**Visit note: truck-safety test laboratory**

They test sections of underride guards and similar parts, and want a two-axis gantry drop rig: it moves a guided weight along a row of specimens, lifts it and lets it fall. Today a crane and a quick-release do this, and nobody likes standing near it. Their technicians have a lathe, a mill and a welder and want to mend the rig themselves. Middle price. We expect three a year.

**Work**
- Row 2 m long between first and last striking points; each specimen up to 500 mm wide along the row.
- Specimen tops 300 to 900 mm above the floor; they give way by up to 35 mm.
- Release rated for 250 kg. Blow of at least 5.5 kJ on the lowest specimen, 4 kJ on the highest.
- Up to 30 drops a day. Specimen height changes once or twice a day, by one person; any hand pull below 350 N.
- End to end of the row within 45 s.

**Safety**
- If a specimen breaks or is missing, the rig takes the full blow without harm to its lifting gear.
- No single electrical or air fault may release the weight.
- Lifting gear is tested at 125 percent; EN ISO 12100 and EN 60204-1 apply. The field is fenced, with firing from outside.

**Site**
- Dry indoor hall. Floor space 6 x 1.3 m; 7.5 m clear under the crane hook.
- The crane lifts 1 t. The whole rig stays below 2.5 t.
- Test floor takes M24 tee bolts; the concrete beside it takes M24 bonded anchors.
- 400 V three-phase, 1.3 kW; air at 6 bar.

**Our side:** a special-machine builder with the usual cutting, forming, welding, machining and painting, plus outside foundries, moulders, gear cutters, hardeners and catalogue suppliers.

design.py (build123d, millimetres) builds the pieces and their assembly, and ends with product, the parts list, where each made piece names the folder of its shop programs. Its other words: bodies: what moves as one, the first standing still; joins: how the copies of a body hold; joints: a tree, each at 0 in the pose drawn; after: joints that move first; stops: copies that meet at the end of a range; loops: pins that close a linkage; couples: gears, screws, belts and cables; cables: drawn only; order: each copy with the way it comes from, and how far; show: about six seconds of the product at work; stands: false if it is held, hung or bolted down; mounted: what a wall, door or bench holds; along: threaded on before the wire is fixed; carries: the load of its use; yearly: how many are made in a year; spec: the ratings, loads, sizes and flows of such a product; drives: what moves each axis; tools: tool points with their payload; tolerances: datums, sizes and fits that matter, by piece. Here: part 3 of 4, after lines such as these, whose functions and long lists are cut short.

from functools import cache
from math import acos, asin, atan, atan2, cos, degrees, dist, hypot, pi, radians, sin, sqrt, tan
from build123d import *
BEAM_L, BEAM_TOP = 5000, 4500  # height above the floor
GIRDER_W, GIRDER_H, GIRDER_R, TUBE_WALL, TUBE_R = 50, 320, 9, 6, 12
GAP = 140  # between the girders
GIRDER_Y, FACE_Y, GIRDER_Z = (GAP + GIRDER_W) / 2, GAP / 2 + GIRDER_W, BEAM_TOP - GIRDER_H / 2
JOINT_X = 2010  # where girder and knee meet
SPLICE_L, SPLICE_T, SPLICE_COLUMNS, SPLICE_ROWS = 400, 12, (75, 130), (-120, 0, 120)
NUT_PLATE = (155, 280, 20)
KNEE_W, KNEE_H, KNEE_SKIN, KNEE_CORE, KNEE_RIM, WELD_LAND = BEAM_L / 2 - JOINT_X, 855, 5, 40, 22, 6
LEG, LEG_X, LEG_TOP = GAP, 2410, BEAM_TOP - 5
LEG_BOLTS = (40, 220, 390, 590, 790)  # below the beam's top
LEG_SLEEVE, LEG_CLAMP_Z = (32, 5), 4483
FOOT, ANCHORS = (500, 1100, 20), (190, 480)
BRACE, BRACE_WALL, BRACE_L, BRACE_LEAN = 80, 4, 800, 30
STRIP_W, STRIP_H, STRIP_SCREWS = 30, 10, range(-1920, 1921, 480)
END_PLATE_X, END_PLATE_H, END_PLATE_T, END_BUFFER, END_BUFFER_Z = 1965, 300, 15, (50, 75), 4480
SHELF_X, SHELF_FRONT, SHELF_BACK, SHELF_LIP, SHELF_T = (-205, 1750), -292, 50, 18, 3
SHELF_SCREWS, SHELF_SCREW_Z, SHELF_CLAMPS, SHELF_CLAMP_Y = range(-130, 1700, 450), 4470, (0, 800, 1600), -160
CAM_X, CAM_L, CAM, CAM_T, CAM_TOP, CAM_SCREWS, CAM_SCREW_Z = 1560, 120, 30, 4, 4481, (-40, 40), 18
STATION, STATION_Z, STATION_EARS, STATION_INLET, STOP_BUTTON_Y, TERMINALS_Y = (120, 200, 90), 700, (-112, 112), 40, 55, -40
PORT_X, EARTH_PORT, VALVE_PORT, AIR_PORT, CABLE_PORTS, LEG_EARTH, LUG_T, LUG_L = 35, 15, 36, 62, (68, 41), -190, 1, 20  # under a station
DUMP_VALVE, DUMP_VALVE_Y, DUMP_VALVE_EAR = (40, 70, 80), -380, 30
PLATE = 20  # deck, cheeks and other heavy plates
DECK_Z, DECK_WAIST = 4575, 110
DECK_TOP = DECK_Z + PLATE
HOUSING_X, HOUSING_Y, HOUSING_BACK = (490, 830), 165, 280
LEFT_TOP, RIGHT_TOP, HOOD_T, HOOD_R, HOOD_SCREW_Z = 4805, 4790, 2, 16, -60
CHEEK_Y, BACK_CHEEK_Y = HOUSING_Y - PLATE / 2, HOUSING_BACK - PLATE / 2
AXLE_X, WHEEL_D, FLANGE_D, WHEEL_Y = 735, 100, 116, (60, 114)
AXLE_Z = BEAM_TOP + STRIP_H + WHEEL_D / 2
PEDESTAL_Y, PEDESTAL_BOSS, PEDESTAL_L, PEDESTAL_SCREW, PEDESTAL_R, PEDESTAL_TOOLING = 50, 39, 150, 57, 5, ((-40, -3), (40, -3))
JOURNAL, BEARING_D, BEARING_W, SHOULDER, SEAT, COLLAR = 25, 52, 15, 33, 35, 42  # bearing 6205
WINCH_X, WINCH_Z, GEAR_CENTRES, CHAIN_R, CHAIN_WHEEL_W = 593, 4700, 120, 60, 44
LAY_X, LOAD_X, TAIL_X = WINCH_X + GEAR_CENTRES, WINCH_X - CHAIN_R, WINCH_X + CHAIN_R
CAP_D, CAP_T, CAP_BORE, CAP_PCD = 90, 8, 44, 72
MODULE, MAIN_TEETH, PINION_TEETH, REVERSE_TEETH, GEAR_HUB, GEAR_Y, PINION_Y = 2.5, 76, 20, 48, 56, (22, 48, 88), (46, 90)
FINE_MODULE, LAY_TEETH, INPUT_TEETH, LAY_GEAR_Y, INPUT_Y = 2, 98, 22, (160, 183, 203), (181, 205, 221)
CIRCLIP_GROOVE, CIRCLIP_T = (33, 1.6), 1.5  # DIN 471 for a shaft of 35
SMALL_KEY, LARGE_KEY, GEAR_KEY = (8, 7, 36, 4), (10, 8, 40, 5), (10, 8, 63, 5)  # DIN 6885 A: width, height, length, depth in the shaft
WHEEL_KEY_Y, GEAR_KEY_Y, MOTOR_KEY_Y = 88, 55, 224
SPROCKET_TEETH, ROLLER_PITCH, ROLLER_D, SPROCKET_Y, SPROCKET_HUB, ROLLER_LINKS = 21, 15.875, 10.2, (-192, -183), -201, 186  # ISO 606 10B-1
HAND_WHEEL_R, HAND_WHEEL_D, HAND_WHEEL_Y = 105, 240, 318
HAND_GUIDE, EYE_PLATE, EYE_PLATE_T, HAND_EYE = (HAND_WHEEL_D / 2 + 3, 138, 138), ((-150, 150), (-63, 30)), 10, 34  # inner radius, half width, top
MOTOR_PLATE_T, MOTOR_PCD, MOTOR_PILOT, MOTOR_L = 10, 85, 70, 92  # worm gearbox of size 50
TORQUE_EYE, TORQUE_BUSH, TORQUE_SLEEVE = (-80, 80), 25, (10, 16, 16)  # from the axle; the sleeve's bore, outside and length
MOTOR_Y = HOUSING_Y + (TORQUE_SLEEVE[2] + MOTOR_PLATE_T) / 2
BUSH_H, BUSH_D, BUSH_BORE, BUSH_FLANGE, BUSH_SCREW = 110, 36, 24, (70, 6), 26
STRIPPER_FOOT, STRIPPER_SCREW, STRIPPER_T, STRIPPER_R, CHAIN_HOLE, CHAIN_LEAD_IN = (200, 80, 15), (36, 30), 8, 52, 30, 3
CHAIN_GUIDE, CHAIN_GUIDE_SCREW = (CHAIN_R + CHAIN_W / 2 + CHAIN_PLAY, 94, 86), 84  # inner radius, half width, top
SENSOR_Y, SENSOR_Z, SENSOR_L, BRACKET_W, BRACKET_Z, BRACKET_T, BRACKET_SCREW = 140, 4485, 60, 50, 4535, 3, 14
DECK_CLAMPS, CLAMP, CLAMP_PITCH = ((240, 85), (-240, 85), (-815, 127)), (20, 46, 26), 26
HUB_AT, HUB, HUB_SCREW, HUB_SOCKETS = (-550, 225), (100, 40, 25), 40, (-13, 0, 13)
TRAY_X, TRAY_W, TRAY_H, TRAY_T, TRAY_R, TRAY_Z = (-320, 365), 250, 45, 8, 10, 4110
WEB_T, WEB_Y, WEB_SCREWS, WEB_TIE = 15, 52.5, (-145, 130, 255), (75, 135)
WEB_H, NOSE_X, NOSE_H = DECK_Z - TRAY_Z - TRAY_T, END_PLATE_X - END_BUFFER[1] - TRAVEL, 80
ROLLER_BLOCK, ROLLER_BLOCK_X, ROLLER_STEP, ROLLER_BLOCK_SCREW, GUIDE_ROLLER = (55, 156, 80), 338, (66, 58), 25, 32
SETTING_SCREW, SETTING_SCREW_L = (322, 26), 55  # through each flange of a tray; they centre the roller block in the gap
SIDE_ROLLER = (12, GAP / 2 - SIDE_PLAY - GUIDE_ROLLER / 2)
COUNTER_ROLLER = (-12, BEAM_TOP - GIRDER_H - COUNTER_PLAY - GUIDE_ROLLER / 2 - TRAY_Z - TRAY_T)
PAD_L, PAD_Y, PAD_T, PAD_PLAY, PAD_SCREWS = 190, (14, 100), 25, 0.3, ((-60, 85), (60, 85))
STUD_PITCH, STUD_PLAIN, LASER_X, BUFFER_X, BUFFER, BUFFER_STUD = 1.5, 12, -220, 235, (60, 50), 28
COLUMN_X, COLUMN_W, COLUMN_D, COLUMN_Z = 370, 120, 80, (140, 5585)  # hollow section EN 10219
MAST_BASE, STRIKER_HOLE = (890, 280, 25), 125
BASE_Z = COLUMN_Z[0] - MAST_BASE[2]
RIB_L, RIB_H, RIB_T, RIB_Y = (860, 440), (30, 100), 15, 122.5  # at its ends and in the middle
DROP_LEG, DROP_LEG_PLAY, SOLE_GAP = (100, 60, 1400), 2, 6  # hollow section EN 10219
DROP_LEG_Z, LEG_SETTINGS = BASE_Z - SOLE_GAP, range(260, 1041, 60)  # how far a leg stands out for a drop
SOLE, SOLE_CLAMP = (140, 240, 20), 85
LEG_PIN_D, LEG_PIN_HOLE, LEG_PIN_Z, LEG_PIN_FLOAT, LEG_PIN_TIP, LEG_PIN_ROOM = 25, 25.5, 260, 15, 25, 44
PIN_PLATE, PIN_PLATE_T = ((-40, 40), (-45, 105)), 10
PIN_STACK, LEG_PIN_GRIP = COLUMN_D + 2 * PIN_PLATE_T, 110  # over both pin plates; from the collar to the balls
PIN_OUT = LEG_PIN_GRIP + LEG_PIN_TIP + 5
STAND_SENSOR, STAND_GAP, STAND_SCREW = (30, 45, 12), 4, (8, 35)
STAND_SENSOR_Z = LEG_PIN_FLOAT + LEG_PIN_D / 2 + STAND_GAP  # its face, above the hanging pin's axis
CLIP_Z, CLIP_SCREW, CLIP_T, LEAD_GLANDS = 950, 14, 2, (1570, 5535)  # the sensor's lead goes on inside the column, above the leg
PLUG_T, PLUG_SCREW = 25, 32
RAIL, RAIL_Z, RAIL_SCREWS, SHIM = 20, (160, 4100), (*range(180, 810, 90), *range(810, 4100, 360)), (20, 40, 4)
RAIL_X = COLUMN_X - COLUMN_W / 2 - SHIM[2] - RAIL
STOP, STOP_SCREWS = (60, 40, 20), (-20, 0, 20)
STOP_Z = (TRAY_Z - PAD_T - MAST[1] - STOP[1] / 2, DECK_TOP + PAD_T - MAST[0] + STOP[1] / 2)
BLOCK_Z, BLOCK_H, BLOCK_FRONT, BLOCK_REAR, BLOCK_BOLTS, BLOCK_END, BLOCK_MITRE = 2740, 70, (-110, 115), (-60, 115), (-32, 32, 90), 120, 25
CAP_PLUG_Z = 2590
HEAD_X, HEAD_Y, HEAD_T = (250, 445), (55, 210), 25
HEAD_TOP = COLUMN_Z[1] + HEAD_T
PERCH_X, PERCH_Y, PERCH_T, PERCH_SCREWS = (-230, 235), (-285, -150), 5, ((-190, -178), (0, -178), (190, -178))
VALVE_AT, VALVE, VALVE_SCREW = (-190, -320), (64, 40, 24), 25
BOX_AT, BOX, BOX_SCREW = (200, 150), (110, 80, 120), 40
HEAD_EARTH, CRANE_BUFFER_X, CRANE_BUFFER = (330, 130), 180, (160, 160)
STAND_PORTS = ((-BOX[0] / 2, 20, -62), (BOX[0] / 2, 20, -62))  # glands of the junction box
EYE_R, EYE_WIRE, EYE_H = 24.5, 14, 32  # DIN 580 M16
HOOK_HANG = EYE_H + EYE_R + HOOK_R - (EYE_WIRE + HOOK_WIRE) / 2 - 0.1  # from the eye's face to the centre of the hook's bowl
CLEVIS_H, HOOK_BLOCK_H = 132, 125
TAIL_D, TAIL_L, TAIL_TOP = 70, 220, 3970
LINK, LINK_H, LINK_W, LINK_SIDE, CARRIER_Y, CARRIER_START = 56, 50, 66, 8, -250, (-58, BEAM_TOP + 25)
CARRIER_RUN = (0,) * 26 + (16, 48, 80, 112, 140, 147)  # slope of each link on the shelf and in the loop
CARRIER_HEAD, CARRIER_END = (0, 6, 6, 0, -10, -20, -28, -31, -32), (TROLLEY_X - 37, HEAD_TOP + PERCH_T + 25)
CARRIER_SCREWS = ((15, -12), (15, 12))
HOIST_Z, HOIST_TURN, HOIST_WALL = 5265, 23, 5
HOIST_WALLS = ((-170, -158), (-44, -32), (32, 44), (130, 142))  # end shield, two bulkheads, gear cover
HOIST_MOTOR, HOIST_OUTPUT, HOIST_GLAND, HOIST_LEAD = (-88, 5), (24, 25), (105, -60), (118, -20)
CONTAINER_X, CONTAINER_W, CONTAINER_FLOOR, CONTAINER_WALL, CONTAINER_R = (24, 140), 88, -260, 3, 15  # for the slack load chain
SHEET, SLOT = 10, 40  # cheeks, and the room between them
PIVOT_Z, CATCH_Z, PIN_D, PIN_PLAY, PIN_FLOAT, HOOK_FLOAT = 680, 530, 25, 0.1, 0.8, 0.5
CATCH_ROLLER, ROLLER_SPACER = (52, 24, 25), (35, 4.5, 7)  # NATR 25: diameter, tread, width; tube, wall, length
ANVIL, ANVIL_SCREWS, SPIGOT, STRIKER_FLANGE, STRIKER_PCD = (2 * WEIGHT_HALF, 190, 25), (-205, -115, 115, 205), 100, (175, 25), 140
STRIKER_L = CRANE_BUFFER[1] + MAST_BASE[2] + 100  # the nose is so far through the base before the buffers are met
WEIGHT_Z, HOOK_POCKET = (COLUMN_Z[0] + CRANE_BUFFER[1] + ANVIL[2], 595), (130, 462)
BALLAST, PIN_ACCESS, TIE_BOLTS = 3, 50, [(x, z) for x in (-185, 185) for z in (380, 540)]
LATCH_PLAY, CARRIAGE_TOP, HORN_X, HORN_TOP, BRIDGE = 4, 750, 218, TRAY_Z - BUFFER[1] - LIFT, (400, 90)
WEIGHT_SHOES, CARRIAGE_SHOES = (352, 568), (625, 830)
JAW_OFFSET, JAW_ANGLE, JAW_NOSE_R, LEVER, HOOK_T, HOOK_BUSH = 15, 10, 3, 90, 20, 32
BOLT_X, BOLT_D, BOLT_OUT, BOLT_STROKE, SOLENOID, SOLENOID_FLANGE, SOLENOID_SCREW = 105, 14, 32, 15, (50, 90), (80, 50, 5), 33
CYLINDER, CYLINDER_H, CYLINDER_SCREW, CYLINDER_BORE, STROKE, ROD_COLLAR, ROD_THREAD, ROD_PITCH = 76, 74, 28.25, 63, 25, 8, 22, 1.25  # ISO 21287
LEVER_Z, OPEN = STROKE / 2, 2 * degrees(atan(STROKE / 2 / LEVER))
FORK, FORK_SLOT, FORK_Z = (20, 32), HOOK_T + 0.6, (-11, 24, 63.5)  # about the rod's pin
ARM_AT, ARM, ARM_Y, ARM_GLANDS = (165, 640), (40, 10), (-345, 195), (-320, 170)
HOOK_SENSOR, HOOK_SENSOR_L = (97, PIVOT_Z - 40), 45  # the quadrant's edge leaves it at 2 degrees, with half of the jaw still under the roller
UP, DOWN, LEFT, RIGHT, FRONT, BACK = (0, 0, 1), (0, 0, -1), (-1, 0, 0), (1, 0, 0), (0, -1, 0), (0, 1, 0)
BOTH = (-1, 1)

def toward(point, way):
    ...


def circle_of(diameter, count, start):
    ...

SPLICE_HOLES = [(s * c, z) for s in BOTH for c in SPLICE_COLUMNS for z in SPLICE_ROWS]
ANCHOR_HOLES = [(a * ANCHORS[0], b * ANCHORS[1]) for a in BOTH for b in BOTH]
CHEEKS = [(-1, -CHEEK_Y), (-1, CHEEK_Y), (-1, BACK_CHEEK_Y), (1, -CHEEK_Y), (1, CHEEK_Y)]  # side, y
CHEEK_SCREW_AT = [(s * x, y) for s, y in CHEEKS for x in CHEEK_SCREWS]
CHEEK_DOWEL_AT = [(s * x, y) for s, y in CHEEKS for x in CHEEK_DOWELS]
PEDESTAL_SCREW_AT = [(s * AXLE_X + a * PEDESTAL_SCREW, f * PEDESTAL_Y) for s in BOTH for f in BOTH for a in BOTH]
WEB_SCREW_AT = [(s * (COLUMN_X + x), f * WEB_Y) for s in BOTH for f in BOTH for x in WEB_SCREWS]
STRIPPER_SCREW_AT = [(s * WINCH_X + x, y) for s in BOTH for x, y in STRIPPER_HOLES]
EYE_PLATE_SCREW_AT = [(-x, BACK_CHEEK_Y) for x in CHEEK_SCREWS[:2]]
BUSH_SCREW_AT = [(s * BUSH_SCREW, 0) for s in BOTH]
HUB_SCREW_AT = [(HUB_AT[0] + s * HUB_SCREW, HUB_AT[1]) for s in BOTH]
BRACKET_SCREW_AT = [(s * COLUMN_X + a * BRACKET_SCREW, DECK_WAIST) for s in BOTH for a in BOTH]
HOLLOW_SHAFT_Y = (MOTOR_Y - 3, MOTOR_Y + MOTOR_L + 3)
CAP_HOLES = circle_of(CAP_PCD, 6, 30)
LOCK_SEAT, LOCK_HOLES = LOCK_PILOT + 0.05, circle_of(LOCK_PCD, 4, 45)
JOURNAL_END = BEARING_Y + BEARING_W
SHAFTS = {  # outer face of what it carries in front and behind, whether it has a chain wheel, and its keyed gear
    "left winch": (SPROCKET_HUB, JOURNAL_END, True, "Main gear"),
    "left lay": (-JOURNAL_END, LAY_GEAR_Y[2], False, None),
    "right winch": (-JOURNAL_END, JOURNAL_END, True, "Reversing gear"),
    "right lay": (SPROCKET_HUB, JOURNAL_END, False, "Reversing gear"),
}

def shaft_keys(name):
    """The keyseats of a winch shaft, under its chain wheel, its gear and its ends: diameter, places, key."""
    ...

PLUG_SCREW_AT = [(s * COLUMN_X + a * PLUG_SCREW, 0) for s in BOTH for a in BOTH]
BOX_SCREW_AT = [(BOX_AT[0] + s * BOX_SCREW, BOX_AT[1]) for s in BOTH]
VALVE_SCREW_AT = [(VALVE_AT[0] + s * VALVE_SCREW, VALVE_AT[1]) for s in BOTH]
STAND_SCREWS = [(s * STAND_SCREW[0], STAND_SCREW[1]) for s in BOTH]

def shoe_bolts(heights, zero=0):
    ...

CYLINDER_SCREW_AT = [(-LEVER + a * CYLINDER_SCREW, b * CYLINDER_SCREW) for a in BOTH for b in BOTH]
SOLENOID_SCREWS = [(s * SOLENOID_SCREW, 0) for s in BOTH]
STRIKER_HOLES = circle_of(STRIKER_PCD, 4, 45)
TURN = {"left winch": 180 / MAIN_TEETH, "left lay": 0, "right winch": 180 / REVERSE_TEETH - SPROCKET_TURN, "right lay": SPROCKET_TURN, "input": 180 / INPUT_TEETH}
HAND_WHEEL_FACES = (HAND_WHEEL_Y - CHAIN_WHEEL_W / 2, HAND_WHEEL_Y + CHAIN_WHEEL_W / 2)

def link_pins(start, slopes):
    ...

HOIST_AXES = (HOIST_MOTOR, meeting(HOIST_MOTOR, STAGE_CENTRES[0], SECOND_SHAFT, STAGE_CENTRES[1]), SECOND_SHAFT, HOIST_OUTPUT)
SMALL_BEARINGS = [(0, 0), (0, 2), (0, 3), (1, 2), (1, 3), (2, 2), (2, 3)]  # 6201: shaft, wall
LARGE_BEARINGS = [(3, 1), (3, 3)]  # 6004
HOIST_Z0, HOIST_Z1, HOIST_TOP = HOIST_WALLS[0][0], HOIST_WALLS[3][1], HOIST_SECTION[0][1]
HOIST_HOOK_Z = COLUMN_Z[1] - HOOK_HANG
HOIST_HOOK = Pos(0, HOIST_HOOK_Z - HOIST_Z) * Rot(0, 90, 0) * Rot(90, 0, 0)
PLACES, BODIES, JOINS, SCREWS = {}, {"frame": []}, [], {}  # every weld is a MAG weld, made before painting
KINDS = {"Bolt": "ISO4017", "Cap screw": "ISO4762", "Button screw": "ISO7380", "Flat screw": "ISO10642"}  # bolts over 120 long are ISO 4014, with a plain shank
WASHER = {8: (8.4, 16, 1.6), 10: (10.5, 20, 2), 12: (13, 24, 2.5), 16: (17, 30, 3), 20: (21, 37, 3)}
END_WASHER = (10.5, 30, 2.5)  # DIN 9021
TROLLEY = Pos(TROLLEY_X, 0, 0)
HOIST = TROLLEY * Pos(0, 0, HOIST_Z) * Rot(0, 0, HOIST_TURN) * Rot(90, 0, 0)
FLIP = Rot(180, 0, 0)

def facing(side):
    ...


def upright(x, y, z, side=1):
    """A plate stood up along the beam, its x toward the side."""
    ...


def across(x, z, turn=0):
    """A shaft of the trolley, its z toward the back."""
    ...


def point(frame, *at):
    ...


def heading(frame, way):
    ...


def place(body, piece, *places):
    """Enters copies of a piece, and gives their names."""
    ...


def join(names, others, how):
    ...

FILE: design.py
def put(names, way=None, travel=0, **more):
    return [{"put": names, **({"from": list(way), "travel": travel} if way else {}), **more}]


def group(name, steps, way=None, travel=0, **more):
    return [{"group": name, "steps": steps}] + put([f"@{name}"], way, travel, **more)


def screws(body, kind, d, length, frame, points, way, washers=False, travel=0, side=None):
    """Screws whose heads bear at the points and look along the way; side: whence they come to their holes, if not along it."""
    seats, out, piece = [frame * toward(p, way) for p in points], heading(frame, way), f"{kind} M{d}x{length}"
    SCREWS[piece] = {"bought": f"{KINDS[kind]} M{d}x{length}", "finish": "zinc steel"}
    bring = lambda names, far: put(names, path=[[far * c for c in out], list(side)]) if side else put(names, out, far)
    steps = bring(place(body, f"Washer M{d}", *seats), 10) if washers else []
    return steps + bring(place(body, piece, *[seat * Pos(0, 0, WASHER[d][2] if washers else 0) for seat in seats]), travel or length + 5)


def nuts(body, d, frame, points, way, washers=False, kind="Lock nut"):
    seats, out = [frame * toward(p, way) for p in points], heading(frame, way)
    steps = put(place(body, f"Washer M{d}", *seats), out, 2 * d) if washers else []
    return steps + put(place(body, f"{kind} M{d}", *[seat * Pos(0, 0, WASHER[d][2] if washers else 0) for seat in seats]), out, max(2 * d, 25))


def earth(body, frame):
    """A lug with a screw of its own, on a spot that is left bare."""
    return put(place(body, "Earth lug", frame), heading(frame, UP), 10) + screws(body, "Button screw", 6, 10, frame, [(0, 0, LUG_T)], UP)


def shaft_end(body, frame, z, side):
    """The washer and bolt that keep a hub on its shaft; the key takes the torque."""
    way = (0, 0, side)
    return put(place(body, "End washer", frame * toward((0, 0, z), way)), heading(frame, way), 10) + screws(body, "Bolt", 10, 20, frame, [(0, 0, z + side * END_WASHER[2])], way)


def keys(body, piece, frame, d, key, places):
    return put(place(body, piece, *[frame * Pos(d / 2 - key[3], 0, z) for z in places]), heading(frame, RIGHT), 12)


def bearing(body, housing, at):
    inner, outer = place(body, "Bearing inner ring", at), place("trolley", "Bearing outer ring", at)
    return inner + join(outer, housing, "press")


def sensor_nuts(body, frame, thickness):
    return put(place(body, "Sensor nut", frame * Pos(0, 0, thickness)), UP, 60) + put(place(body, "Sensor nut", frame * FLIP), DOWN, 60)


def girder_steps(f):
    tube = place("frame", "Front girder" if f < 0 else "Rear girder", Pos(0, f * GIRDER_Y, GIRDER_Z))
    steps = put(tube)
    for s in BOTH:
        inner = upright(s * JOINT_X, f * (FACE_Y - TUBE_WALL - NUT_PLATE[2] / 2), GIRDER_Z, s)
        steps += put(join(place("frame", "Nut plate", inner), tube, "weld"), (s, 0, 0), 200)
    return steps + put(join(place("frame", "Girder plate", upright(0, f * (GAP + TUBE_WALL) / 2, GIRDER_Z)), tube, "weld"), (0, -f, 0), 30)


def beam_steps():
    steps = group("front girder", girder_steps(-1))
    ends = [facing(s) * Pos(END_PLATE_X, 0, END_BUFFER_Z) * Rot(0, 0, -90) * Rot(90, 0, 0) for s in BOTH]
    steps += put(join(place("frame", "End plate", *[at * Pos(0, 0, -END_PLATE_T / 2) for at in ends]), ["Girder plate-1", "Girder plate-2"], "weld"), BACK, 50)
    steps += group("rear girder", girder_steps(1), BACK, 50)
    for at in ends:
        steps += put(place("frame", "End buffer", at), heading(at, UP), 40) + nuts("frame", 10, at, [(0, 0, -END_PLATE_T)], DOWN)
    steps += put(place("frame", "Running strip", *[Pos(0, f * GIRDER_Y, BEAM_TOP) for f in BOTH]), UP, 30)
    steps += screws("frame", "Flat screw", 6, 16, Pos(0, 0, BEAM_TOP + STRIP_H), [(x, f * GIRDER_Y) for f in BOTH for x in STRIP_SCREWS], UP)
    steps += put(place("frame", "Limit cam", *[Pos(s * CAM_X, FACE_Y, CAM_TOP) * Rot(-90, 0, 0) for s in BOTH]), BACK, 30)
    return steps + screws("frame", "Button screw", 6, 10, Pos(0, FACE_Y + CAM_T, CAM_TOP - CAM_SCREW_Z), [(s * CAM_X + x, 0) for s in BOTH for x in CAM_SCREWS], BACK)


def corner_steps(s):
    steps = []
    for f in BOTH:
        core = place("frame", "Knee core", upright(s * JOINT_X, f * GIRDER_Y, BEAM_TOP, s))
        knee = put(core)
        for a in BOTH:
            knee += put(join(place("frame", "Knee skin", upright(s * JOINT_X, f * GIRDER_Y + a * (KNEE_CORE + KNEE_SKIN) / 2, BEAM_TOP, s)), core, "weld"), (0, a, 0), 20)
        steps += group(f"knee {core[0][-1]}", knee, (s, 0, 0), 50)
        steps += put(place("frame", "Splice plate", upright(s * JOINT_X, f * (FACE_Y + SPLICE_T / 2), GIRDER_Z)), (0, f, 0), 30)
        steps += screws("frame", "Bolt", 16, 40, Pos(s * JOINT_X, f * (FACE_Y + SPLICE_T), GIRDER_Z), [(x, 0, z) for x, z in SPLICE_HOLES], (0, f, 0), True)
    stand = facing(s) * Pos(LEG_X, 0, 0)
    foot, leg = place("frame", "Foot", stand * Pos(0, 0, FOOT[2] / 2)), place("frame", "Leg", stand)
    welding = put(foot) + put(join(leg, foot, "weld"), UP, 30)
    welding += put(join(place("frame", "Leg sleeve", *[upright(s * LEG_X, 0, BEAM_TOP - z) for z in LEG_BOLTS]), leg, "weld"), FRONT, 160)
    lean, rise = sin(radians(BRACE_LEAN)), cos(radians(BRACE_LEAN))
    for f in BOTH:
        brace = stand * Plane((0, f * (LEG + BRACE_L * lean) / 2, FOOT[2] + BRACE_L * rise / 2), x_dir=(0, -f * lean, rise), z_dir=(-f, 0, 0)).location
        welding += put(join(place("frame", "Brace", brace), foot + leg, "weld"), (0, f * s, 1), 100)
    steps += group(f"leg {leg[0][-1]}", welding, (s, 0, 0), 250)
    steps += screws("frame", "Bolt", 20, 270, Pos(s * LEG_X, -FACE_Y, BEAM_TOP), [(0, 0, -z) for z in LEG_BOLTS], FRONT, True)
    steps += nuts("frame", 20, Pos(s * LEG_X, FACE_Y, BEAM_TOP), [(0, 0, -z) for z in LEG_BOLTS], BACK, True, "Nut")
    return steps + put(place("frame", "Anchor", *[stand * Pos(x, y, 0) for x, y in ANCHOR_HOLES]), UP, 60)


def axle_steps(s):
    body, frame = "idle axle" if s < 0 else "drive axle", across(s * AXLE_X, AXLE_Z)
    axle = place(body, body.capitalize(), frame)
    steps = put(axle)
    for f in BOTH:
        end = frame * FLIP if f < 0 else frame
        pedestal = place("trolley", "Pedestal", TROLLEY * upright(s * AXLE_X, f * PEDESTAL_Y, AXLE_Z, -f))
        rings = bearing(body, pedestal, end * Pos(0, 0, WHEEL_Y[0] - BEARING_W))
        join(rings[:1], axle, "press")
        steps += group(f"pedestal {pedestal[0][-1]}", put(pedestal) + put(rings, (0, f, 0), 30), (0, f, 0), 250)
        steps += keys(body, "Small key", end, JOURNAL, SMALL_KEY, [WHEEL_KEY_Y]) + put(place(body, "Wheel", end), (0, f, 0), 230)
        steps += put(place(body, "Drive sleeve", end), BACK, 170) if s + f == 2 else shaft_end(body, end, WHEEL_Y[1], 1)
    return steps


def gearmotor_steps():
    frame, back = across(AXLE_X, AXLE_Z), TROLLEY * upright(AXLE_X, MOTOR_Y - MOTOR_PLATE_T / 2, AXLE_Z, -1)
    eye, arm = across(AXLE_X + TORQUE_EYE[0], AXLE_Z + TORQUE_EYE[1]), place("trolley", "Motor plate", back * Rot(0, 0, 45))
    unit = put(place("trolley", "Gearmotor", frame * Pos(0, 0, MOTOR_Y)) + place("drive axle", "Gearmotor output", frame * Pos(0, 0, MOTOR_Y))) + put(arm, FRONT, 20)
    unit += screws("trolley", "Flat screw", 8, 20, back, [(x, y, -MOTOR_PLATE_T / 2) for x, y in circle_of(MOTOR_PCD, 4, 45)], DOWN)
    unit += put(join(place("trolley", "Torque bush", eye * Pos(0, 0, MOTOR_Y - MOTOR_PLATE_T)), arm, "press") + place("trolley", "Torque bush sleeve", eye * Pos(0, 0, HOUSING_Y)), FRONT, 20)
    steps = keys("drive axle", "Small key", frame, JOURNAL, SMALL_KEY, [MOTOR_KEY_Y]) + group("gearmotor", unit, BACK, 130)
    return steps + screws("trolley", "Cap screw", 10, 30, eye, [(0, 0, HOUSING_Y + TORQUE_SLEEVE[2])], UP) + shaft_end("drive axle", frame, HOLLOW_SHAFT_Y[1], 1)


ROLLERS = {}  # body: place


def lower_frame_steps():
    webs = place("trolley", "Guide web", *[TROLLEY * upright(0, f * WEB_Y, TRAY_Z + TRAY_T) for f in BOTH])
    steps = put(webs)
    for s in BOTH:
        tray = place("trolley", "Guide tray", TROLLEY * facing(s) * Pos(COLUMN_X, 0, TRAY_Z))
        nose = place("trolley", "Guide nose", TROLLEY * facing(s) * Pos(NOSE_X - WEB_T / 2, 0, END_BUFFER_Z) * Rot(0, 0, 90) * Rot(90, 0, 0))
        steps += put(join(tray, webs, "weld"), DOWN, 60) + put(join(nose, webs, "weld"), (s, 0, 0), 30)
    return steps + guide_steps(-1) + guide_steps(1)


def guide_steps(s):
    frame = TROLLEY * facing(s) * Pos(COLUMN_X, 0, TRAY_Z)
    seat = frame * Pos(ROLLER_BLOCK_X, 0, TRAY_T)
    rollers = put(place("trolley", "Roller block", seat))
    for f in BOTH:
        for at in (toward((SIDE_ROLLER[0], f * SIDE_ROLLER[1], ROLLER_BLOCK[2]), UP), toward((COUNTER_ROLLER[0], f * ROLLER_BLOCK[1] / 2, COUNTER_ROLLER[1]), (0, f, 0))):
            ROLLERS[body := f"roller {len(ROLLERS) + 1}"] = seat * at
            rollers += put(place("trolley", "Roller stud", seat * at) + place(body, "Roller", seat * at), heading(seat * at, UP), 30)
    steps = group(f"roller block {(s + 3) // 2}", rollers, (s, 0, 0), 70) + screws("trolley", "Bolt", 10, 25, frame, [(ROLLER_BLOCK_X, f * ROLLER_BLOCK_SCREW) for f in BOTH], DOWN, True)
    for f in BOTH:
        flange = frame * toward((SETTING_SCREW[0], f * TRAY_W / 2, SETTING_SCREW[1]), (0, f, 0))
        setting = screws("trolley", "Bolt", 8, SETTING_SCREW_L, flange, [(0, 0, SETTING_SCREW_L - (TRAY_W - ROLLER_BLOCK[1]) / 2)], UP)
        steps += group(f"setting screw {len(PLACES['Bolt M8x55'])}", setting + put(place("trolley", "Nut M8", flange), heading(flange, DOWN), 55), heading(flange, UP), 55)
    steps += put(place("trolley", "Buffer", frame * toward((BUFFER_X - COLUMN_X, 0, 0), DOWN)), DOWN, 40) + nuts("trolley", 10, frame, [(BUFFER_X - COLUMN_X, 0, TRAY_T)], UP)
    if s < 0:
        steps += put(place("trolley", "Laser", frame * Pos(LASER_X, 0, -25)), UP, 50) + sensor_nuts("trolley", frame * Pos(LASER_X, 0, 0), TRAY_T)
    return steps


def shaft_steps(name, frame):
    _, _, wheel, gear = SHAFTS[name]
    steps = put(place(name, name.capitalize() + (" shaft" if wheel else "shaft"), frame))
    if wheel:
        steps += keys(name, "Large key", frame, SEAT, LARGE_KEY, [0]) + put(place(name, "Chain wheel", frame), BACK, 200)
    if gear:
        steps += keys(name, "Gear key", frame, SEAT, GEAR_KEY, [GEAR_KEY_Y]) + put(place(name, gear, frame), BACK, 200)
        steps += put(place(name, "Circlip", frame * Pos(0, 0, GEAR_Y[2] + (CIRCLIP_GROOVE[1] - CIRCLIP_T) / 2)), BACK, 80)
    return steps

def chain_guide_steps(s):
    """Stripper and guide are closed round the wheel on the bench, and go down on the deck with it."""
    wheel, under = TROLLEY * upright(s * WINCH_X, 0, WINCH_Z), TROLLEY * Pos(s * WINCH_X, 0, DECK_TOP)
    foot = place("trolley", "Stripper foot", under)
    steps = group(f"stripper {foot[0][-1]}", put(foot) + put(join(place("trolley", "Chain stripper", wheel), foot, "weld"), UP, 20), DOWN, 80)
    return steps + put(place("trolley", "Chain guide", wheel), UP, 180) + screws("trolley", "Flat screw", 6, 30, under, [(a * CHAIN_GUIDE_SCREW, 0) for a in BOTH], DOWN)


def winch_steps(s):
    side = "left" if s < 0 else "right"
    shafts = {f"{side} lay": s * LAY_X, f"{side} winch": s * WINCH_X}
    frames = {name: across(x, WINCH_Z, TURN[name]) for name, x in shafts.items()}

    def wall(f):
        cheek = place("trolley", f"{side.capitalize()} cheek", TROLLEY * upright(s * WINCH_X, f * CHEEK_Y, WINCH_Z, s))
        steps = put(cheek)
        for name, x in shafts.items():
            face = TROLLEY * upright(x, f * HOUSING_Y, WINCH_Z, -f)
            rings = bearing(name, cheek, face * Pos(0, 0, -PLATE))
            join(rings[:1], [name.capitalize() + (" shaft-1" if SHAFTS[name][2] else "shaft-1")], "press")
            steps += put(rings, (0, f, 0), 30) + put(place("trolley", "Bearing cap", face), (0, f, 0), 20)
            steps += screws("trolley", "Cap screw", 6, 20, face, [(a, b, CAP_T) for a, b in CAP_HOLES], UP)
        return steps

    steps = group(f"{side} rear wall", wall(1))
    for name, frame in frames.items():
        steps += group(f"{name} shaft", shaft_steps(name, frame), FRONT, 400)
    steps += group(f"{side} front wall", wall(-1), FRONT, 80)
    for name, frame in frames.items():
        start, end, *_ = SHAFTS[name]
        for z in shaft_keys(name)[2][1]:
            steps += put(place(name, "Small key", frame * Pos(JOURNAL / 2 - SMALL_KEY[3], 0, z)), path=[heading(frame, (5, 0, 0)), [0, z / 4, 0]])
        steps += put(place(name, "Sprocket", frame), FRONT, 50) if start < -JOURNAL_END else []
        steps += put(place(name, "Lay gear", frame), BACK, 60) if end > JOURNAL_END else []
        steps += shaft_end(name, frame, start, -1) + shaft_end(name, frame, end, 1)
    return steps + chain_guide_steps(s)


def lock_steps():
    fixed, frame = across(-WINCH_X, WINCH_Z), across(-WINCH_X, WINCH_Z, TURN["input"])
    steps = put(place("trolley", "Back cheek", TROLLEY * upright(-WINCH_X, BACK_CHEEK_Y, WINCH_Z, -1)))
    steps += put(place("trolley", "Load lock", fixed) + place("hand wheel", "Load lock shaft", frame), FRONT, 100)
    steps += screws("trolley", "Cap screw", 8, 35, fixed, [(x, y, HOUSING_BACK) for x, y in LOCK_HOLES], UP)
    steps += put(place("hand wheel", "Input pinion", frame), FRONT, 50) + shaft_end("hand wheel", frame, INPUT_Y[0], -1)
    return steps + put(place("hand wheel", "Hand wheel", frame * Pos(0, 0, HAND_WHEEL_Y)), BACK, 60) + shaft_end("hand wheel", frame, HAND_WHEEL_FACES[1], 1)


def trolley_steps():
    under, over = TROLLEY * Pos(0, 0, DECK_Z), TROLLEY * Pos(0, 0, DECK_TOP)
    deck = place("trolley", "Deck", under * Pos(0, 0, PLATE / 2))
    bench = put(deck)
    for s, name in zip(BOTH, ("idle wheels", "driven wheels")):
        bench += group(name, axle_steps(s), DOWN, 80)
    bench += screws("trolley", "Cap screw", 10, 45, over, PEDESTAL_SCREW_AT, UP)
    bench += put(place("trolley", "Chain bush", over), UP, 30) + screws("trolley", "Cap screw", 6, 20, over * Pos(0, 0, BUSH_FLANGE[1]), BUSH_SCREW_AT, UP)
    bench += put(place("trolley", "Deck cable clamp", *[under * Pos(x, y, 0) for x, y in DECK_CLAMPS]), DOWN, 30)
    bench += screws("trolley", "Cap screw", 6, 40, under * Pos(0, 0, -CLAMP[2]), DECK_CLAMPS, DOWN)
    bench += put(place("trolley", "Sensor hub", under * Pos(*HUB_AT, 0)), DOWN, 30) + screws("trolley", "Cap screw", 6, 40, under * Pos(0, 0, -HUB[2]), HUB_SCREW_AT, DOWN)
    for s in BOTH:
        frame = TROLLEY * Pos(s * COLUMN_X, 0, BRACKET_Z)
        sensor = put(place("trolley", "Sensor bracket", frame)) + put(place("trolley", "Limit sensor", frame * Pos(0, SENSOR_Y, SENSOR_Z - BRACKET_Z)), DOWN, 30)
        bench += group(f"limit {(s + 3) // 2}", sensor + sensor_nuts("trolley", frame * Pos(0, SENSOR_Y, 0), BRACKET_T), BACK, 40)
    bench += screws("trolley", "Cap screw", 6, 12, under * Pos(0, BRACKET_T, PLATE / 2), BRACKET_SCREW_AT, BACK)
    steps = group("deck", bench, UP, 100)
    steps += group("lower frame", lower_frame_steps(), DOWN, 500)
    steps += screws("trolley", "Cap screw", 8, 35, over, WEB_SCREW_AT, UP)
    steps += group("left winch", winch_steps(-1), UP, 60) + group("right winch", winch_steps(1), UP, 60) + group("load lock", lock_steps(), BACK, 120)
    steps += put(join(place("trolley", "Dowel", *[over * Pos(x, y, -12) for x, y in CHEEK_DOWEL_AT]), deck, "press"), DOWN, 36)
    steps += screws("trolley", "Cap screw", 10, 40, under, [at for at in CHEEK_SCREW_AT if at not in EYE_PLATE_SCREW_AT], DOWN)
    steps += screws("trolley", "Cap screw", 6, 30, over * Pos(0, 0, STRIPPER_FOOT[2]), STRIPPER_SCREW_AT, UP)
    eyes = place("trolley", "Eye plate", under * Pos(-WINCH_X, HAND_WHEEL_Y, -EYE_PLATE_T / 2))
    guide = join(place("trolley", "Hand chain guide", TROLLEY * upright(-WINCH_X, HAND_WHEEL_Y, WINCH_Z)), eyes, "weld")
    steps += group("hand chain guide", put(eyes) + put(guide, UP, 20), BACK, 100) + screws("trolley", "Cap screw", 10, 50, under * Pos(0, 0, -EYE_PLATE_T), EYE_PLATE_SCREW_AT, DOWN)
    for s, side in zip(BOTH, ("Left", "Right")):
        steps += put(place("trolley", f"{side} hood", TROLLEY * upright(s * WINCH_X, 0, WINCH_Z, s)), UP, 230)
        for x, way in zip(HOUSING_X, (-s, s)):
            steps += screws("trolley", "Button screw", 5, 12, TROLLEY * Pos(s * x, 0, WINCH_Z + HOOD_SCREW_Z), [(0, y) for a, y in CHEEKS if a == s], (way, 0, 0))
    return steps + gearmotor_steps()


def latch(body, piece, bowl):
    return put(place(body, piece, bowl), heading(bowl, BACK), 30)


def hooked(body, hook, face, side):
    """An eye bolt with a hook threaded through it and latched."""
    eye, bowl = place(body, "Eye bolt", face), face * Pos(0, 0, HOOK_HANG) * facing(side)
    turn = {"at": point(bowl, 0, 0, 0), "axis": heading(bowl, FRONT), "angle": 150}
    return group(f"eye {eye[0][-1]}", put(eye) + put(join(place(body, hook, bowl), eye, "linked"), UP, 70, turn=turn) + latch(body, f"{hook} latch", bowl), UP, 30)


def mast_steps():
    """Built lying on trestles, its rails shimmed after welding; it is then stood on its legs and bolted down, and the beam is lowered over it."""
    base = place("mast", "Mast base", TROLLEY * Pos(0, 0, BASE_Z + MAST_BASE[2] / 2))
    steps = put(base)
    for s, side in zip(BOTH, ("Left", "Right")):
        centre = TROLLEY * Pos(s * COLUMN_X, 0, 0)
        tube = join(place("mast", f"{side} column", centre), base, "weld")
        bench = put(tube) + put(join(place("mast", "Column plug", centre * Pos(0, 0, COLUMN_Z[1] - PLUG_T / 2)), tube, "weld"), UP, 40)
        bench += put(join(place("mast", "Column sleeve", *[centre * upright(x, 0, BLOCK_Z) for x in BLOCK_BOLTS[:2]]), tube, "weld"), FRONT, 100)
        for f in BOTH:
            bench += put(join(place("mast", "Pin plate", centre * upright(0, f * (COLUMN_D + PIN_PLATE_T) / 2, LEG_PIN_Z, -f)), tube, "weld"), (0, f, 0), 20)
        steps += group(f"{side.lower()} column", bench, UP, 30)
    steps += put(join(place("mast", "Base rib", *[TROLLEY * upright(0, f * RIB_Y, COLUMN_Z[0]) for f in BOTH]), base, "weld"), UP, 30)
    for s, side in zip(BOTH, ("left", "right")):
        centre, rail = TROLLEY * Pos(s * COLUMN_X, 0, 0), TROLLEY * facing(s) * Pos(RAIL_X, 0, 0)
        steps += put(place("mast", "Rail shim", *[rail * Pos(RAIL, 0, z) for z in RAIL_SCREWS]), (-s, 0, 0), 10) + put(place("mast", "Rail", rail), (-s, 0, 0), 30)
        steps += screws("mast", "Flat screw", 6, 30, rail, [(0, 0, z) for z in RAIL_SCREWS], LEFT)
        sole = place(f"{side} leg", "Column sole", centre * Pos(0, 0, DROP_LEG_Z - SOLE[2] / 2))
        steps += group(f"{side} drop leg", put(sole) + put(join(place(f"{side} leg", "Drop leg", centre), sole, "weld"), UP, 30), DOWN, DROP_LEG[2] + 20)
        steps += put(place(f"{side} pin", "Leg pin", centre * upright(0, -PIN_STACK / 2, LEG_PIN_Z)), FRONT, PIN_OUT)
        sensor, clip = centre * upright(0, PIN_STACK / 2, LEG_PIN_Z + STAND_SENSOR_Z, -1), centre * Pos(0, COLUMN_D / 2, CLIP_Z) * Rot(-90, 0, 0)
        steps += put(place("mast", "Stand sensor", sensor), BACK, 20) + screws("mast", "Button screw", 5, 20, sensor * Pos(0, 0, STAND_SENSOR[2]), STAND_SCREWS, UP)
        steps += put(place("mast", "Cable clip", clip), BACK, 20) + screws("mast", "Button screw", 6, 8, clip, [(CLIP_SCREW, 0, CLIP_T)], UP)
    steps += put(place("mast", "Crane buffer", *[TROLLEY * Pos(s * CRANE_BUFFER_X, 0, COLUMN_Z[0]) for s in BOTH]), UP, 20)
    return steps + screws("mast", "Flat screw", 12, 40, TROLLEY * Pos(0, 0, BASE_Z), [(s * CRANE_BUFFER_X, 0) for s in BOTH], DOWN)


def column_steps(s):
    side, frame, centre = "left" if s < 0 else "right", TROLLEY * facing(s) * Pos(COLUMN_X, 0, 0), TROLLEY * Pos(s * COLUMN_X, 0, 0)
    steps = put(place("mast", "Gland", *[centre * toward((0, COLUMN_D / 2, z), BACK) for z in LEAD_GLANDS]), BACK, 20)
    for z, way in ((DECK_TOP, 1), (TRAY_Z, -1)):
        for f in BOTH:
            steps += put(place("trolley", "Guide pad", centre * Pos(0, 0, z + way * PAD_T / 2) * facing(f)), (0, f, 0), 120)
            steps += screws("trolley", "Cap screw", 8, 35, centre * Pos(0, 0, z + way * PAD_T), [(x, f * y) for x, y in PAD_SCREWS], (0, 0, way), True, side=(0, f * 200, 0))
    steps += put(place("mast", "Mast stop", *[centre * upright(0, (COLUMN_D + STOP[2]) / 2, z) for z in STOP_Z]), BACK, 30)
    steps += screws("mast", "Cap screw", 6, 30, centre * Pos(0, COLUMN_D / 2 + STOP[2], 0), [(x, 0, z) for x in STOP_SCREWS for z in STOP_Z], BACK)
    face = TROLLEY * Pos(s * LOAD_X, 0, BLOCK_Z + BLOCK_H / 2) * Rot(0, 0, 90)
    steps += group(f"{side} block", put(place("mast", "Chain block", frame * Pos(0, 0, BLOCK_Z))) + hooked("mast", "Chain hook", face, -1), (s, 0, 0), 40)
    for f, piece in zip(BOTH, ("Front strap", "Rear strap")):
        steps += put(place("mast", piece, centre * upright(0, f * (COLUMN_D + PLATE) / 2, BLOCK_Z, s)), (0, f, 0), 30)
    steps += screws("mast", "Bolt", 16, 140, centre * Pos(0, -COLUMN_D / 2 - PLATE, BLOCK_Z), [(s * x, 0) for x in BLOCK_BOLTS], FRONT)
    steps += nuts("mast", 16, centre * Pos(0, COLUMN_D / 2 + PLATE, BLOCK_Z), [(s * x, 0) for x in BLOCK_BOLTS], BACK)
    body, top = f"{side} tail", TROLLEY * Pos(s * TAIL_X, 0, TAIL_TOP)
    return steps + group(body, put(place(body, "Tail weight", top)) + put(place(body, "Tail eye", top), UP, 30), DOWN, 50)


HOIST_SHAFTS = ("hoist rotor", "first shaft", "second shaft", "hoist output")


def hoist_unit():
    motor, output = HOIST * Pos(*HOIST_MOTOR, 0), HOIST * Pos(*HOIST_OUTPUT, 0)
    names = [name for piece in ("body", "gear cover", "front cover", "rear cover", "bail", "chain container") for name in place("mast", f"Hoist {piece}", HOIST)]
    names += place("mast", "Hoist stator", motor) + place("mast", "Hoist winding", motor * Pos(0, 0, -154), motor * Pos(0, 0, -66))
    names += place("mast", "Hoist brake", motor * Pos(0, 0, HOIST_Z1)) + place("mast", "Hoist chain guide", output) + place("mast", "Hoist cam switch", output * Pos(0, 0, HOIST_Z1))
    names += place("mast", "Hoist transformer", HOIST * Pos(95, 30, HOIST_Z1)) + place("mast", "Hoist board", HOIST * Pos(-20, -65, HOIST_Z1))
    names += place("mast", "Hoist contactor", *[HOIST * Pos(x, 35, HOIST_WALLS[0][1]) for x in (10, 50, 90)]) + place("mast", "Hoist terminals", HOIST * Pos(50, -45, HOIST_WALLS[0][1]))
    names += [name for piece in ("motor shaft", "rotor", "fan", "clutch") for name in place("hoist rotor", f"Hoist {piece}", motor)]
    names += place("hoist rotor", "Hoist clutch spring", motor * Pos(0, 0, 2)) + place("hoist rotor", "Hoist brake disc", motor * Pos(0, 0, HOIST_Z1))
    for body, axis in zip(HOIST_SHAFTS[1:3], HOIST_AXES[1:]):
        names += place(body, f"Hoist {body}", HOIST * Pos(*axis, 0))
    names += place("hoist output", "Hoist output shaft", output) + place("hoist output", "Hoist chain wheel", output)
    for size, bearings, inset in (("small", SMALL_BEARINGS, 1), ("large", LARGE_BEARINGS, 0)):
        for axis, wall in bearings:
            at = HOIST * Pos(*HOIST_AXES[axis], HOIST_WALLS[wall][0] + inset)
            names += place(HOIST_SHAFTS[axis], f"Hoist {size} inner ring", at) + place("mast", f"Hoist {size} outer ring", at)
    return names


def head_steps():
    under, over = TROLLEY * Pos(0, 0, COLUMN_Z[1]), TROLLEY * Pos(0, 0, HEAD_TOP)
    steps = put(place("trolley", "Roller chain", TROLLEY * upright(-WINCH_X, sum(SPROCKET_Y) / 2, WINCH_Z)), in_place="wound")  # the mast still stands on its legs
    steps += put(place("mast", "Head", under * Pos(0, 0, HEAD_T / 2)), UP, 30) + screws("mast", "Bolt", 12, 45, over, PLUG_SCREW_AT, UP, True)
    eye = join(place("mast", "Head eye", under * Rot(0, 0, HOIST_TURN + 90) * FLIP), ["Hoist bail-1"], "linked")
    turn = {"at": point(TROLLEY, 0, 0, HOIST_HOOK_Z), "axis": heading(HOIST, RIGHT), "angle": 150}
    steps += group("hoist", put(hoist_unit()) + put(eye, UP, 70, turn=turn) + latch("mast", "Hoist latch", HOIST * HOIST_HOOK), path=[[0, 0, -60], [0, -600, 0]]) + nuts("mast", 16, over, [(0, 0)], UP)
    steps += put(place("mast", "Junction box", under * Pos(*BOX_AT, 0)) + place("mast", "Box terminals", under * Pos(*BOX_AT, 3 - BOX[2]) * Pos(0, -12, 0)), DOWN, 60)
    steps += screws("mast", "Cap screw", 6, 35, over, BOX_SCREW_AT, UP) + earth("mast", under * Pos(*HEAD_EARTH, 0) * Rot(0, 0, -90) * FLIP)
    steps += put(place("mast", "Carrier plate", over * Pos(0, 0, PERCH_T / 2)), UP, 30) + screws("mast", "Bolt", 8, 20, over * Pos(0, 0, PERCH_T), PERCH_SCREWS, UP)
    steps += put(place("mast", "Valve", over * Pos(*VALVE_AT, 0)), DOWN, 30) + screws("mast", "Button screw", 5, 12, over * Pos(0, 0, PERCH_T), VALVE_SCREW_AT, UP)
    return steps + put(place("mast", "Cap plug", TROLLEY * toward((-COLUMN_X, -COLUMN_D / 2, CAP_PLUG_Z), FRONT)), FRONT, 20)


def shoe_steps(body, heights, clear):
    """Each shoe is hung on its rail higher up, and slides down to its place."""
    return [step for z in heights for s in BOTH for step in put(place(body, "Shoe", TROLLEY * facing(s) * Pos(0, 0, z)), path=[[0, 0, clear - z], [-s * 40, 0, 0], [0, -200, 0]])]


def shoe_screws(body, heights):
    face = SLOT / 2 + SHEET
    return screws(body, "Flat screw", 8, 70, TROLLEY, [(x, -face, z) for x, z in shoe_bolts(heights)], FRONT) + nuts(body, 8, TROLLEY, [(x, face, z) for x, z in shoe_bolts(heights)], BACK)


def pin_steps(body, z):
    return put(place(body, "Pin", across(0, z)), FRONT, 80) + shaft_end(body, across(0, z), SLOT / 2 + SHEET + PIN_FLOAT, 1)


def weight_cheek(f):
    return put(place("weight", "Weight cheek", TROLLEY * upright(0, f * (SLOT + SHEET) / 2, 0)), (0, f, 0), 150)


def core_steps():
    """The weight is built up on the buffers, since its cheeks enclose the rails."""
    under = TROLLEY * Pos(0, 0, WEIGHT_Z[0] - ANVIL[2]) * FLIP
    bench = put(place("weight", "Weight core", TROLLEY * upright(0, 0, 0)))
    bench += put(place("weight", "Striker plate", under * Pos(0, 0, -ANVIL[2] / 2)), DOWN, 30) + screws("weight", "Flat screw", 12, 45, under, [(x, 0) for x in ANVIL_SCREWS], UP)
    bench += put(place("weight", "Striker", under), DOWN, 30) + screws("weight", "Cap screw", 16, 45, under * Pos(0, 0, STRIKER_FLANGE[1]), STRIKER_HOLES, UP)
    return group("weight core", bench, path=[[0, 0, STRIKER_L], [0, -300, 0]]) + weight_cheek(1) + shoe_steps("weight", WEIGHT_SHOES, CARRIAGE_TOP)


def ballast_steps():
    """The roller goes into the hook's jaw before the front cheek closes the weight."""
    catch, face = across(0, CATCH_Z), SLOT / 2 + SHEET + BALLAST * PLATE
    spacers = [put(place("weight", "Roller spacer", catch * Pos(0, 0, f * (CATCH_ROLLER[2] + SLOT) / 4)), FRONT, 60) for f in BOTH]
    steps = spacers[1] + put(place("weight", "Catch roller core", catch) + place("catch roller", "Catch roller", catch), FRONT, 60) + spacers[0] + weight_cheek(-1)
    steps += pin_steps("weight", CATCH_Z) + shoe_screws("weight", WEIGHT_SHOES)
    for k in range(BALLAST):
        for f in BOTH:
            steps += put(place("weight", "Ballast plate", TROLLEY * upright(0, f * (SLOT / 2 + SHEET + (k + 0.5) * PLATE), 0)), (0, f, 0), 100)
    return steps + screws("weight", "Bolt", 20, 220, TROLLEY, [(x, -face, z) for x, z in TIE_BOLTS], FRONT, True) + nuts("weight", 20, TROLLEY, [(x, face, z) for x, z in TIE_BOLTS], BACK, True)


SOLENOID_AT = TROLLEY * upright(BOLT_X, SLOT / 2 + SHEET, PIVOT_Z, -1)


def carriage_steps():
    cheeks = place("carriage", "Carriage cheek", *[TROLLEY * upright(0, f * (SLOT + SHEET) / 2, PIVOT_Z) for f in BOTH])
    top, pivot, rod = TROLLEY * Pos(0, 0, CARRIAGE_TOP + PLATE), TROLLEY * upright(0, 0, PIVOT_Z), TROLLEY * Pos(-LEVER, 0, PIVOT_Z + LEVER_Z)
    bench = put(join(place("carriage", "Carriage bridge", top * Pos(0, 0, -PLATE / 2)), cheeks, "weld")) + put(cheeks, DOWN, 130)
    bench += put(join(place("carriage", "Hose arm", TROLLEY * Pos(ARM_AT[0], 0, ARM_AT[1])), cheeks, "weld"), FRONT, 250)
    hook = place("hook", "Release hook", pivot)
    bushed = put(hook)
    for at in (pivot, pivot * FLIP):
        bushed += put(join(place("hook", "Hook bush", at), hook, "press"), heading(at, UP), 20)
    bench += group("release hook", bushed, DOWN, 150) + pin_steps("carriage", PIVOT_Z)
    seat, fork = top * Pos(-LEVER, 0, 0), place("rod", "Rod fork", rod)
    unit = put(place("carriage", "Cylinder", seat) + place("rod", "Cylinder rod", seat)) + put(place("rod", "Rod nut", rod * Pos(0, 0, FORK_Z[2])), DOWN, 30) + put(fork, DOWN, 30)
    bench += group("cylinder", unit, UP, 110) + screws("carriage", "Cap screw", 6, 90, top * Pos(0, 0, CYLINDER_H), CYLINDER_SCREW_AT, UP)
    bench += put(join(place("rod", "Rod pin", rod * toward((0, -17.5, 0), BACK)), fork, "press"), FRONT, 60)
    for f in BOTH:
        bench += put(place("carriage", "Cap plug", rod * toward((0, f * (SLOT / 2 + SHEET), 0), (0, f, 0))), (0, f, 0), 20)
    sensor = TROLLEY * toward((HOOK_SENSOR[0], HOOK_T / 2 + 2, HOOK_SENSOR[1]), BACK)
    bench += put(place("carriage", "Hook sensor", sensor), BACK, 30) + put(place("carriage", "Hook sensor nut", sensor * Pos(0, 0, SLOT / 2 + SHEET - HOOK_T / 2 - 2)), BACK, 40)
    bench += put(place("carriage", "Lock solenoid", SOLENOID_AT) + place("lock bolt", "Lock bolt", SOLENOID_AT), BACK, 40)
    bench += screws("carriage", "Button screw", 5, 12, SOLENOID_AT * Pos(0, 0, SOLENOID_FLANGE[2]), SOLENOID_SCREWS, UP)
    bench += put(place("carriage", "Gland", *[TROLLEY * Pos(ARM_AT[0], y, ARM_AT[1] + ARM[1] / 2) for y in ARM_GLANDS]), UP, 20) + hooked("carriage", "Load hook", top, 1)
    return group("carriage", bench, path=[[0, 0, 140], [0, -300, 0]]) + shoe_steps("carriage", CARRIAGE_SHOES, 1050) + shoe_screws("carriage", CARRIAGE_SHOES)


def station(s):
    return facing(s) * Plane((LEG_X - LEG / 2, 0, STATION_Z), x_dir=FRONT, z_dir=LEFT).location


def wiring_steps():
    top = Pos(0, 0, BEAM_TOP)
    steps = put(place("frame", "Shelf", top), FRONT, 30) + screws("frame", "Button screw", 6, 10, Pos(0, -FACE_Y - SHELF_T, SHELF_SCREW_Z), [(x, 0) for x in SHELF_SCREWS], FRONT)
    in_leg = Plane((LEG_X - LEG / 2 + TUBE_WALL, 0, LEG_CLAMP_Z), x_dir=UP, z_dir=LEFT).location
    for at, wall in [(top * Pos(x, SHELF_CLAMP_Y, -SHELF_T), SHELF_T) for x in SHELF_CLAMPS] + [(in_leg, TUBE_WALL)]:
        steps += put(place("frame", "Cable clamp", at), heading(at, RIGHT), 40) + screws("frame", "Cap screw", 6, 40, at, [(0, 0, wall)], UP) + nuts("frame", 6, at, [(0, 0, -CLAMP[2])], DOWN)
    for body, piece, (x, z), wall in (("frame", "Energy chain run", CARRIER_START, SHELF_T), ("mast", "Energy chain end", CARRIER_END, PERCH_T)):
        seat = Pos(x, CARRIER_Y, z - LINK_H / 2)
        steps += put(place(body, piece, upright(x, CARRIER_Y, z)), UP, 60) + screws(body, "Button screw", 6, 16, seat * Pos(0, 0, 4), CARRIER_SCREWS, UP) + nuts(body, 6, seat * Pos(0, 0, -wall), CARRIER_SCREWS, DOWN)
    for s, side in zip(BOTH, ("Left", "Right")):
        unit = place("frame", f"{side} station", station(s)) + place("frame", "Stop button", station(s) * Pos(0, STOP_BUTTON_Y, STATION[2])) + place("frame", "Station terminals", station(s) * Pos(0, TERMINALS_Y, 3))
        steps += put(unit, (-s, 0, 0), 30) + screws("frame", "Cap screw", 6, 12, station(s), [(0, z, 3) for z in STATION_EARS], UP, travel=130) + earth("frame", station(s) * Pos(PORT_X, LEG_EARTH, 0))
    valve = station(1) * Pos(0, DUMP_VALVE_Y, 0)
    return steps + put(place("frame", "Dump valve", valve), LEFT, 30) + screws("frame", "Cap screw", 6, 12, valve, [(s * DUMP_VALVE_EAR, 0, 3) for s in BOTH], UP, travel=130)


ORDER = group("mast frame", mast_steps()) + group("beam", beam_steps() + trolley_steps(), UP, COLUMN_Z[1] - TRAY_Z + 100) + corner_steps(-1) + corner_steps(1)
ORDER += column_steps(-1) + column_steps(1) + head_steps() + core_steps() + carriage_steps() + ballast_steps() + wiring_steps()




def bent(body, frame, radius, *corners):
    """Runs straight between its corners and is bent round them."""
    points = [Vector(c) for c in corners]
    ways = [(b - a).normalized() for a, b in zip(points, points[1:])]
    stations = [(points[0], ways[0])]
    for corner, a, b in zip(points[1:], ways, ways[1:]):
        lead = radius * tan(radians(a.get_angle(b)) / 2)
        stations += [(corner - a * lead, a), (corner + b * lead, b)]
    return [[body, point(frame, at), heading(frame, way)] for at, way in stations + [(points[-1], ways[-1])]]


def hanging(body, before, *points):
    """Sags through its points; the first and the last only steer it."""
    row = [Vector(p) for p in (before, *points)]
    return [[body, point(WORLD, b), heading(WORLD, (c - a).normalized())] for a, b, c in zip(row, row[1:], row[2:])]


def coiled(start, end, radius, pitch):
    count = 4 * round((start[2] - end[2]) / pitch)
    step = (Vector(end) - Vector(start)) / count
    spoke = lambda k: Vector(cos(k * pi / 2), sin(k * pi / 2))
    return [["mast", point(TROLLEY, Vector(start) + step * k + spoke(k) * radius), heading(TROLLEY, (spoke(k + 1) * radius * pi / 2 + step).normalized())] for k in range(count)]


def via(body, frame, at, way):
    return [[body, point(frame, at), heading(frame, way)]]


def cable(d, finish, *stretches):
    return {"d": d, "finish": finish, "through": [station for stretch in stretches for station in stretch]}


def side_chain(s):
    frame, side = TROLLEY * facing(s), "left" if s < 0 else "right"
    mouth = via("trolley", frame, (TAIL_X, 0, TRAY_Z), DOWN)
    rising = via("mast", frame, (LOAD_X, 0, BLOCK_Z + BLOCK_H / 2 + HOOK_HANG + CLEVIS_H), UP) + bent("trolley", frame, 0, (LOAD_X, 0, TRAY_Z), (LOAD_X, 0, WINCH_Z))
    over = via(f"{side} winch", frame, (WINCH_X, 0, WINCH_Z + CHAIN_R), RIGHT) + via("trolley", frame, (TAIL_X, 0, WINCH_Z), DOWN)
    eye = TAIL_TOP + (EYE_H + EYE_R + EYE_WIRE / 2) * 10 / 16
    return [cable(18, "zinc steel", rising, over, mouth), cable(18, "zinc steel", mouth, via(f"{side} tail", frame, (TAIL_X, 0, eye), DOWN))]


def load_chain():
    radius, height = HOIST_OUTPUT
    rising = via("carriage", TROLLEY, (0, 0, CARRIAGE_TOP + PLATE + HOOK_HANG + HOOK_BLOCK_H), UP) + via("mast", HOIST, (0, -120, 0), BACK) + via("mast", HOIST, (0, height, 0), BACK)
    return cable(14, "steel", rising, via("hoist output", HOIST, (radius, height + radius, 0), RIGHT), bent("mast", HOIST, 0, (2 * radius, height, 0), (2 * radius, CONTAINER_FLOOR + CONTAINER_WALL, 0)))


def hand_chain():
    """Its bight is laid aside on the left foot."""
    wheel, y = TROLLEY * Pos(-WINCH_X, HAND_WHEEL_Y, WINCH_Z), HAND_WHEEL_Y
    near = [(-2300, y - 25, 60), (-2080, y - 15, 525), (-1660, y - 10, 1350), (-1365, y, 2385), (-1080, y, 3915), (-1000, y, 4500)]
    far = [(-790, y, 4300), (-1050, y, 3180), (-1245, y, 2385), (-1610, y + 10, 1350), (-2070, y + 15, 520), (-2300, y + 25, 60)]
    over = [via("trolley", wheel, (HAND_WHEEL_R * cos(radians(a)), 0, HAND_WHEEL_R * sin(radians(a))), (sin(radians(a)), 0, -cos(radians(a))))[0] for a in (180, 135, 90, 45, 0)]
    rising, falling = (via("trolley", wheel, (s * HAND_WHEEL_R, 0, DECK_Z - EYE_PLATE_T - WINCH_Z), (0, 0, -s)) for s in BOTH)
    bight = lambda: via("frame", WORLD, (-2310, y, FOOT[2] + 8), FRONT)
    return cable(16, "zinc steel", bight(), hanging("frame", (-2320, y - 25, 0), *near), rising, over, falling, hanging("frame", *far, (-2320, y + 25, 0)), bight())


def carrier_line(y, lift=0):
    """The middle line of the energy chain, from the shelf to the head."""
    stations = []
    for body, start, slopes, way in (("frame", CARRIER_START, CARRIER_RUN, 1), ("mast", CARRIER_END, CARRIER_HEAD, -1)):
        pins, turns = link_pins(start, slopes), [slopes[0], *slopes, slopes[-1]]
        frames = [upright(x, CARRIER_Y + y, z) * Rot(0, 0, (a + b) / 2) for k, ((x, z), a, b) in enumerate(zip(pins, turns, turns[1:])) if k % 5 == 0 or b]
        stations += [via(body, frame, (0, 0, 0), (way, 0, 0))[0] for frame in frames[::way]]
    return stations


def carrier_span():
    ends = []
    for start, slopes in ((CARRIER_START, CARRIER_RUN), (CARRIER_END, CARRIER_HEAD)):
        x, z = link_pins(start, slopes)[-1]
        ends.append(upright(x, CARRIER_Y, z) * Rot(0, 0, slopes[-1]) * Pos(LINK_H / 2, 0))
    y = (LINK_W - LINK_SIDE) / 2 - 3
    return [cable(22, "black plastic", via("frame", ends[0], (0, a * 14, b * y), RIGHT), via("mast", ends[1], (0, -a * 14, b * y), LEFT)) for a in BOTH for b in BOTH]


def riser(d, start, inlet, clamp, lane, turn):
    """From the right station up the leg, over the knee, under the shelf and through the energy chain."""
    wall, z, y = LEG_X - LEG / 2, BEAM_TOP - SHELF_T - CLAMP[2] / 2, SHELF_CLAMP_Y + clamp * CLAMP_PITCH / 2
    held = (wall + TUBE_WALL + CLAMP[2] / 2, clamp * CLAMP_PITCH / 2)
    inside = [point(station(1), *at) for at in (*start, (-inlet, STATION_INLET, 45), (-inlet, STATION_INLET, -46))] + [(wall + 46, inlet, 1000), (*held, BEAM_TOP - 200), (*held, BEAM_TOP + 35)]
    outside = [(2220, inlet - 20, BEAM_TOP + 25), (2060, y - 10, BEAM_TOP + 45), (1830, y, BEAM_TOP + 15), (1790, y, z), (turn, y, z), (turn, CARRIER_Y + lane, CARRIER_START[1]), (CARRIER_START[0] - 10, CARRIER_Y + lane, CARRIER_START[1])]
    return bent("frame", WORLD, 3 * d, *inside, *outside) + carrier_line(lane)


def to_station(z, *inside):
    """Up into the left station from a bight on the floor, which pays out over the trolley's whole travel."""
    return bent("frame", station(-1), 20, (PORT_X, -200, z), *inside)


def stand_lead(s):
    """From a stand sensor up the back of its column, on inside it, and under the head to the junction box."""
    x, back, (low, high), (port, y, z) = s * COLUMN_X, COLUMN_D / 2, LEAD_GLANDS, STAND_PORTS[s > 0]
    start, sensor, wall = LEG_PIN_Z + STAND_SENSOR_Z + STAND_SENSOR[1], (PIN_STACK + STAND_SENSOR[2]) / 2, back + CLIP_T + 2.5
    outside = [(x, sensor, start), (x, sensor, start + 50), (x, wall, start + 110), (x, wall, low - 150), (x, back + 50, low - 50), (x, back + 50, low)]
    box = [(BOX_AT[0] + a, BOX_AT[1] + b, COLUMN_Z[1] + c) for a, b, c in ((port + s * 50, y, z), (s * 35, y, z), (s * 35, 5, -74))]
    return cable(5, "black rubber", bent("mast", TROLLEY, 15, *outside, (x, 0, low), (x, 0, high), (x, back + 60, high), *box))


WORLD, JUNCTION = Location(), TROLLEY * Pos(*BOX_AT, COLUMN_Z[1])
UNDER_DECK, SENSOR_TOP, HUB_X = DECK_Z - CLAMP[2] / 2, SENSOR_Z + SENSOR_L + 8, HUB_AT[0] + HUB[0] / 2 + 10
ARM_TOP, CYLINDER_PORT = ARM_AT[1] + ARM[1] / 2 + 25, CARRIAGE_TOP + PLATE + CYLINDER_H - 10
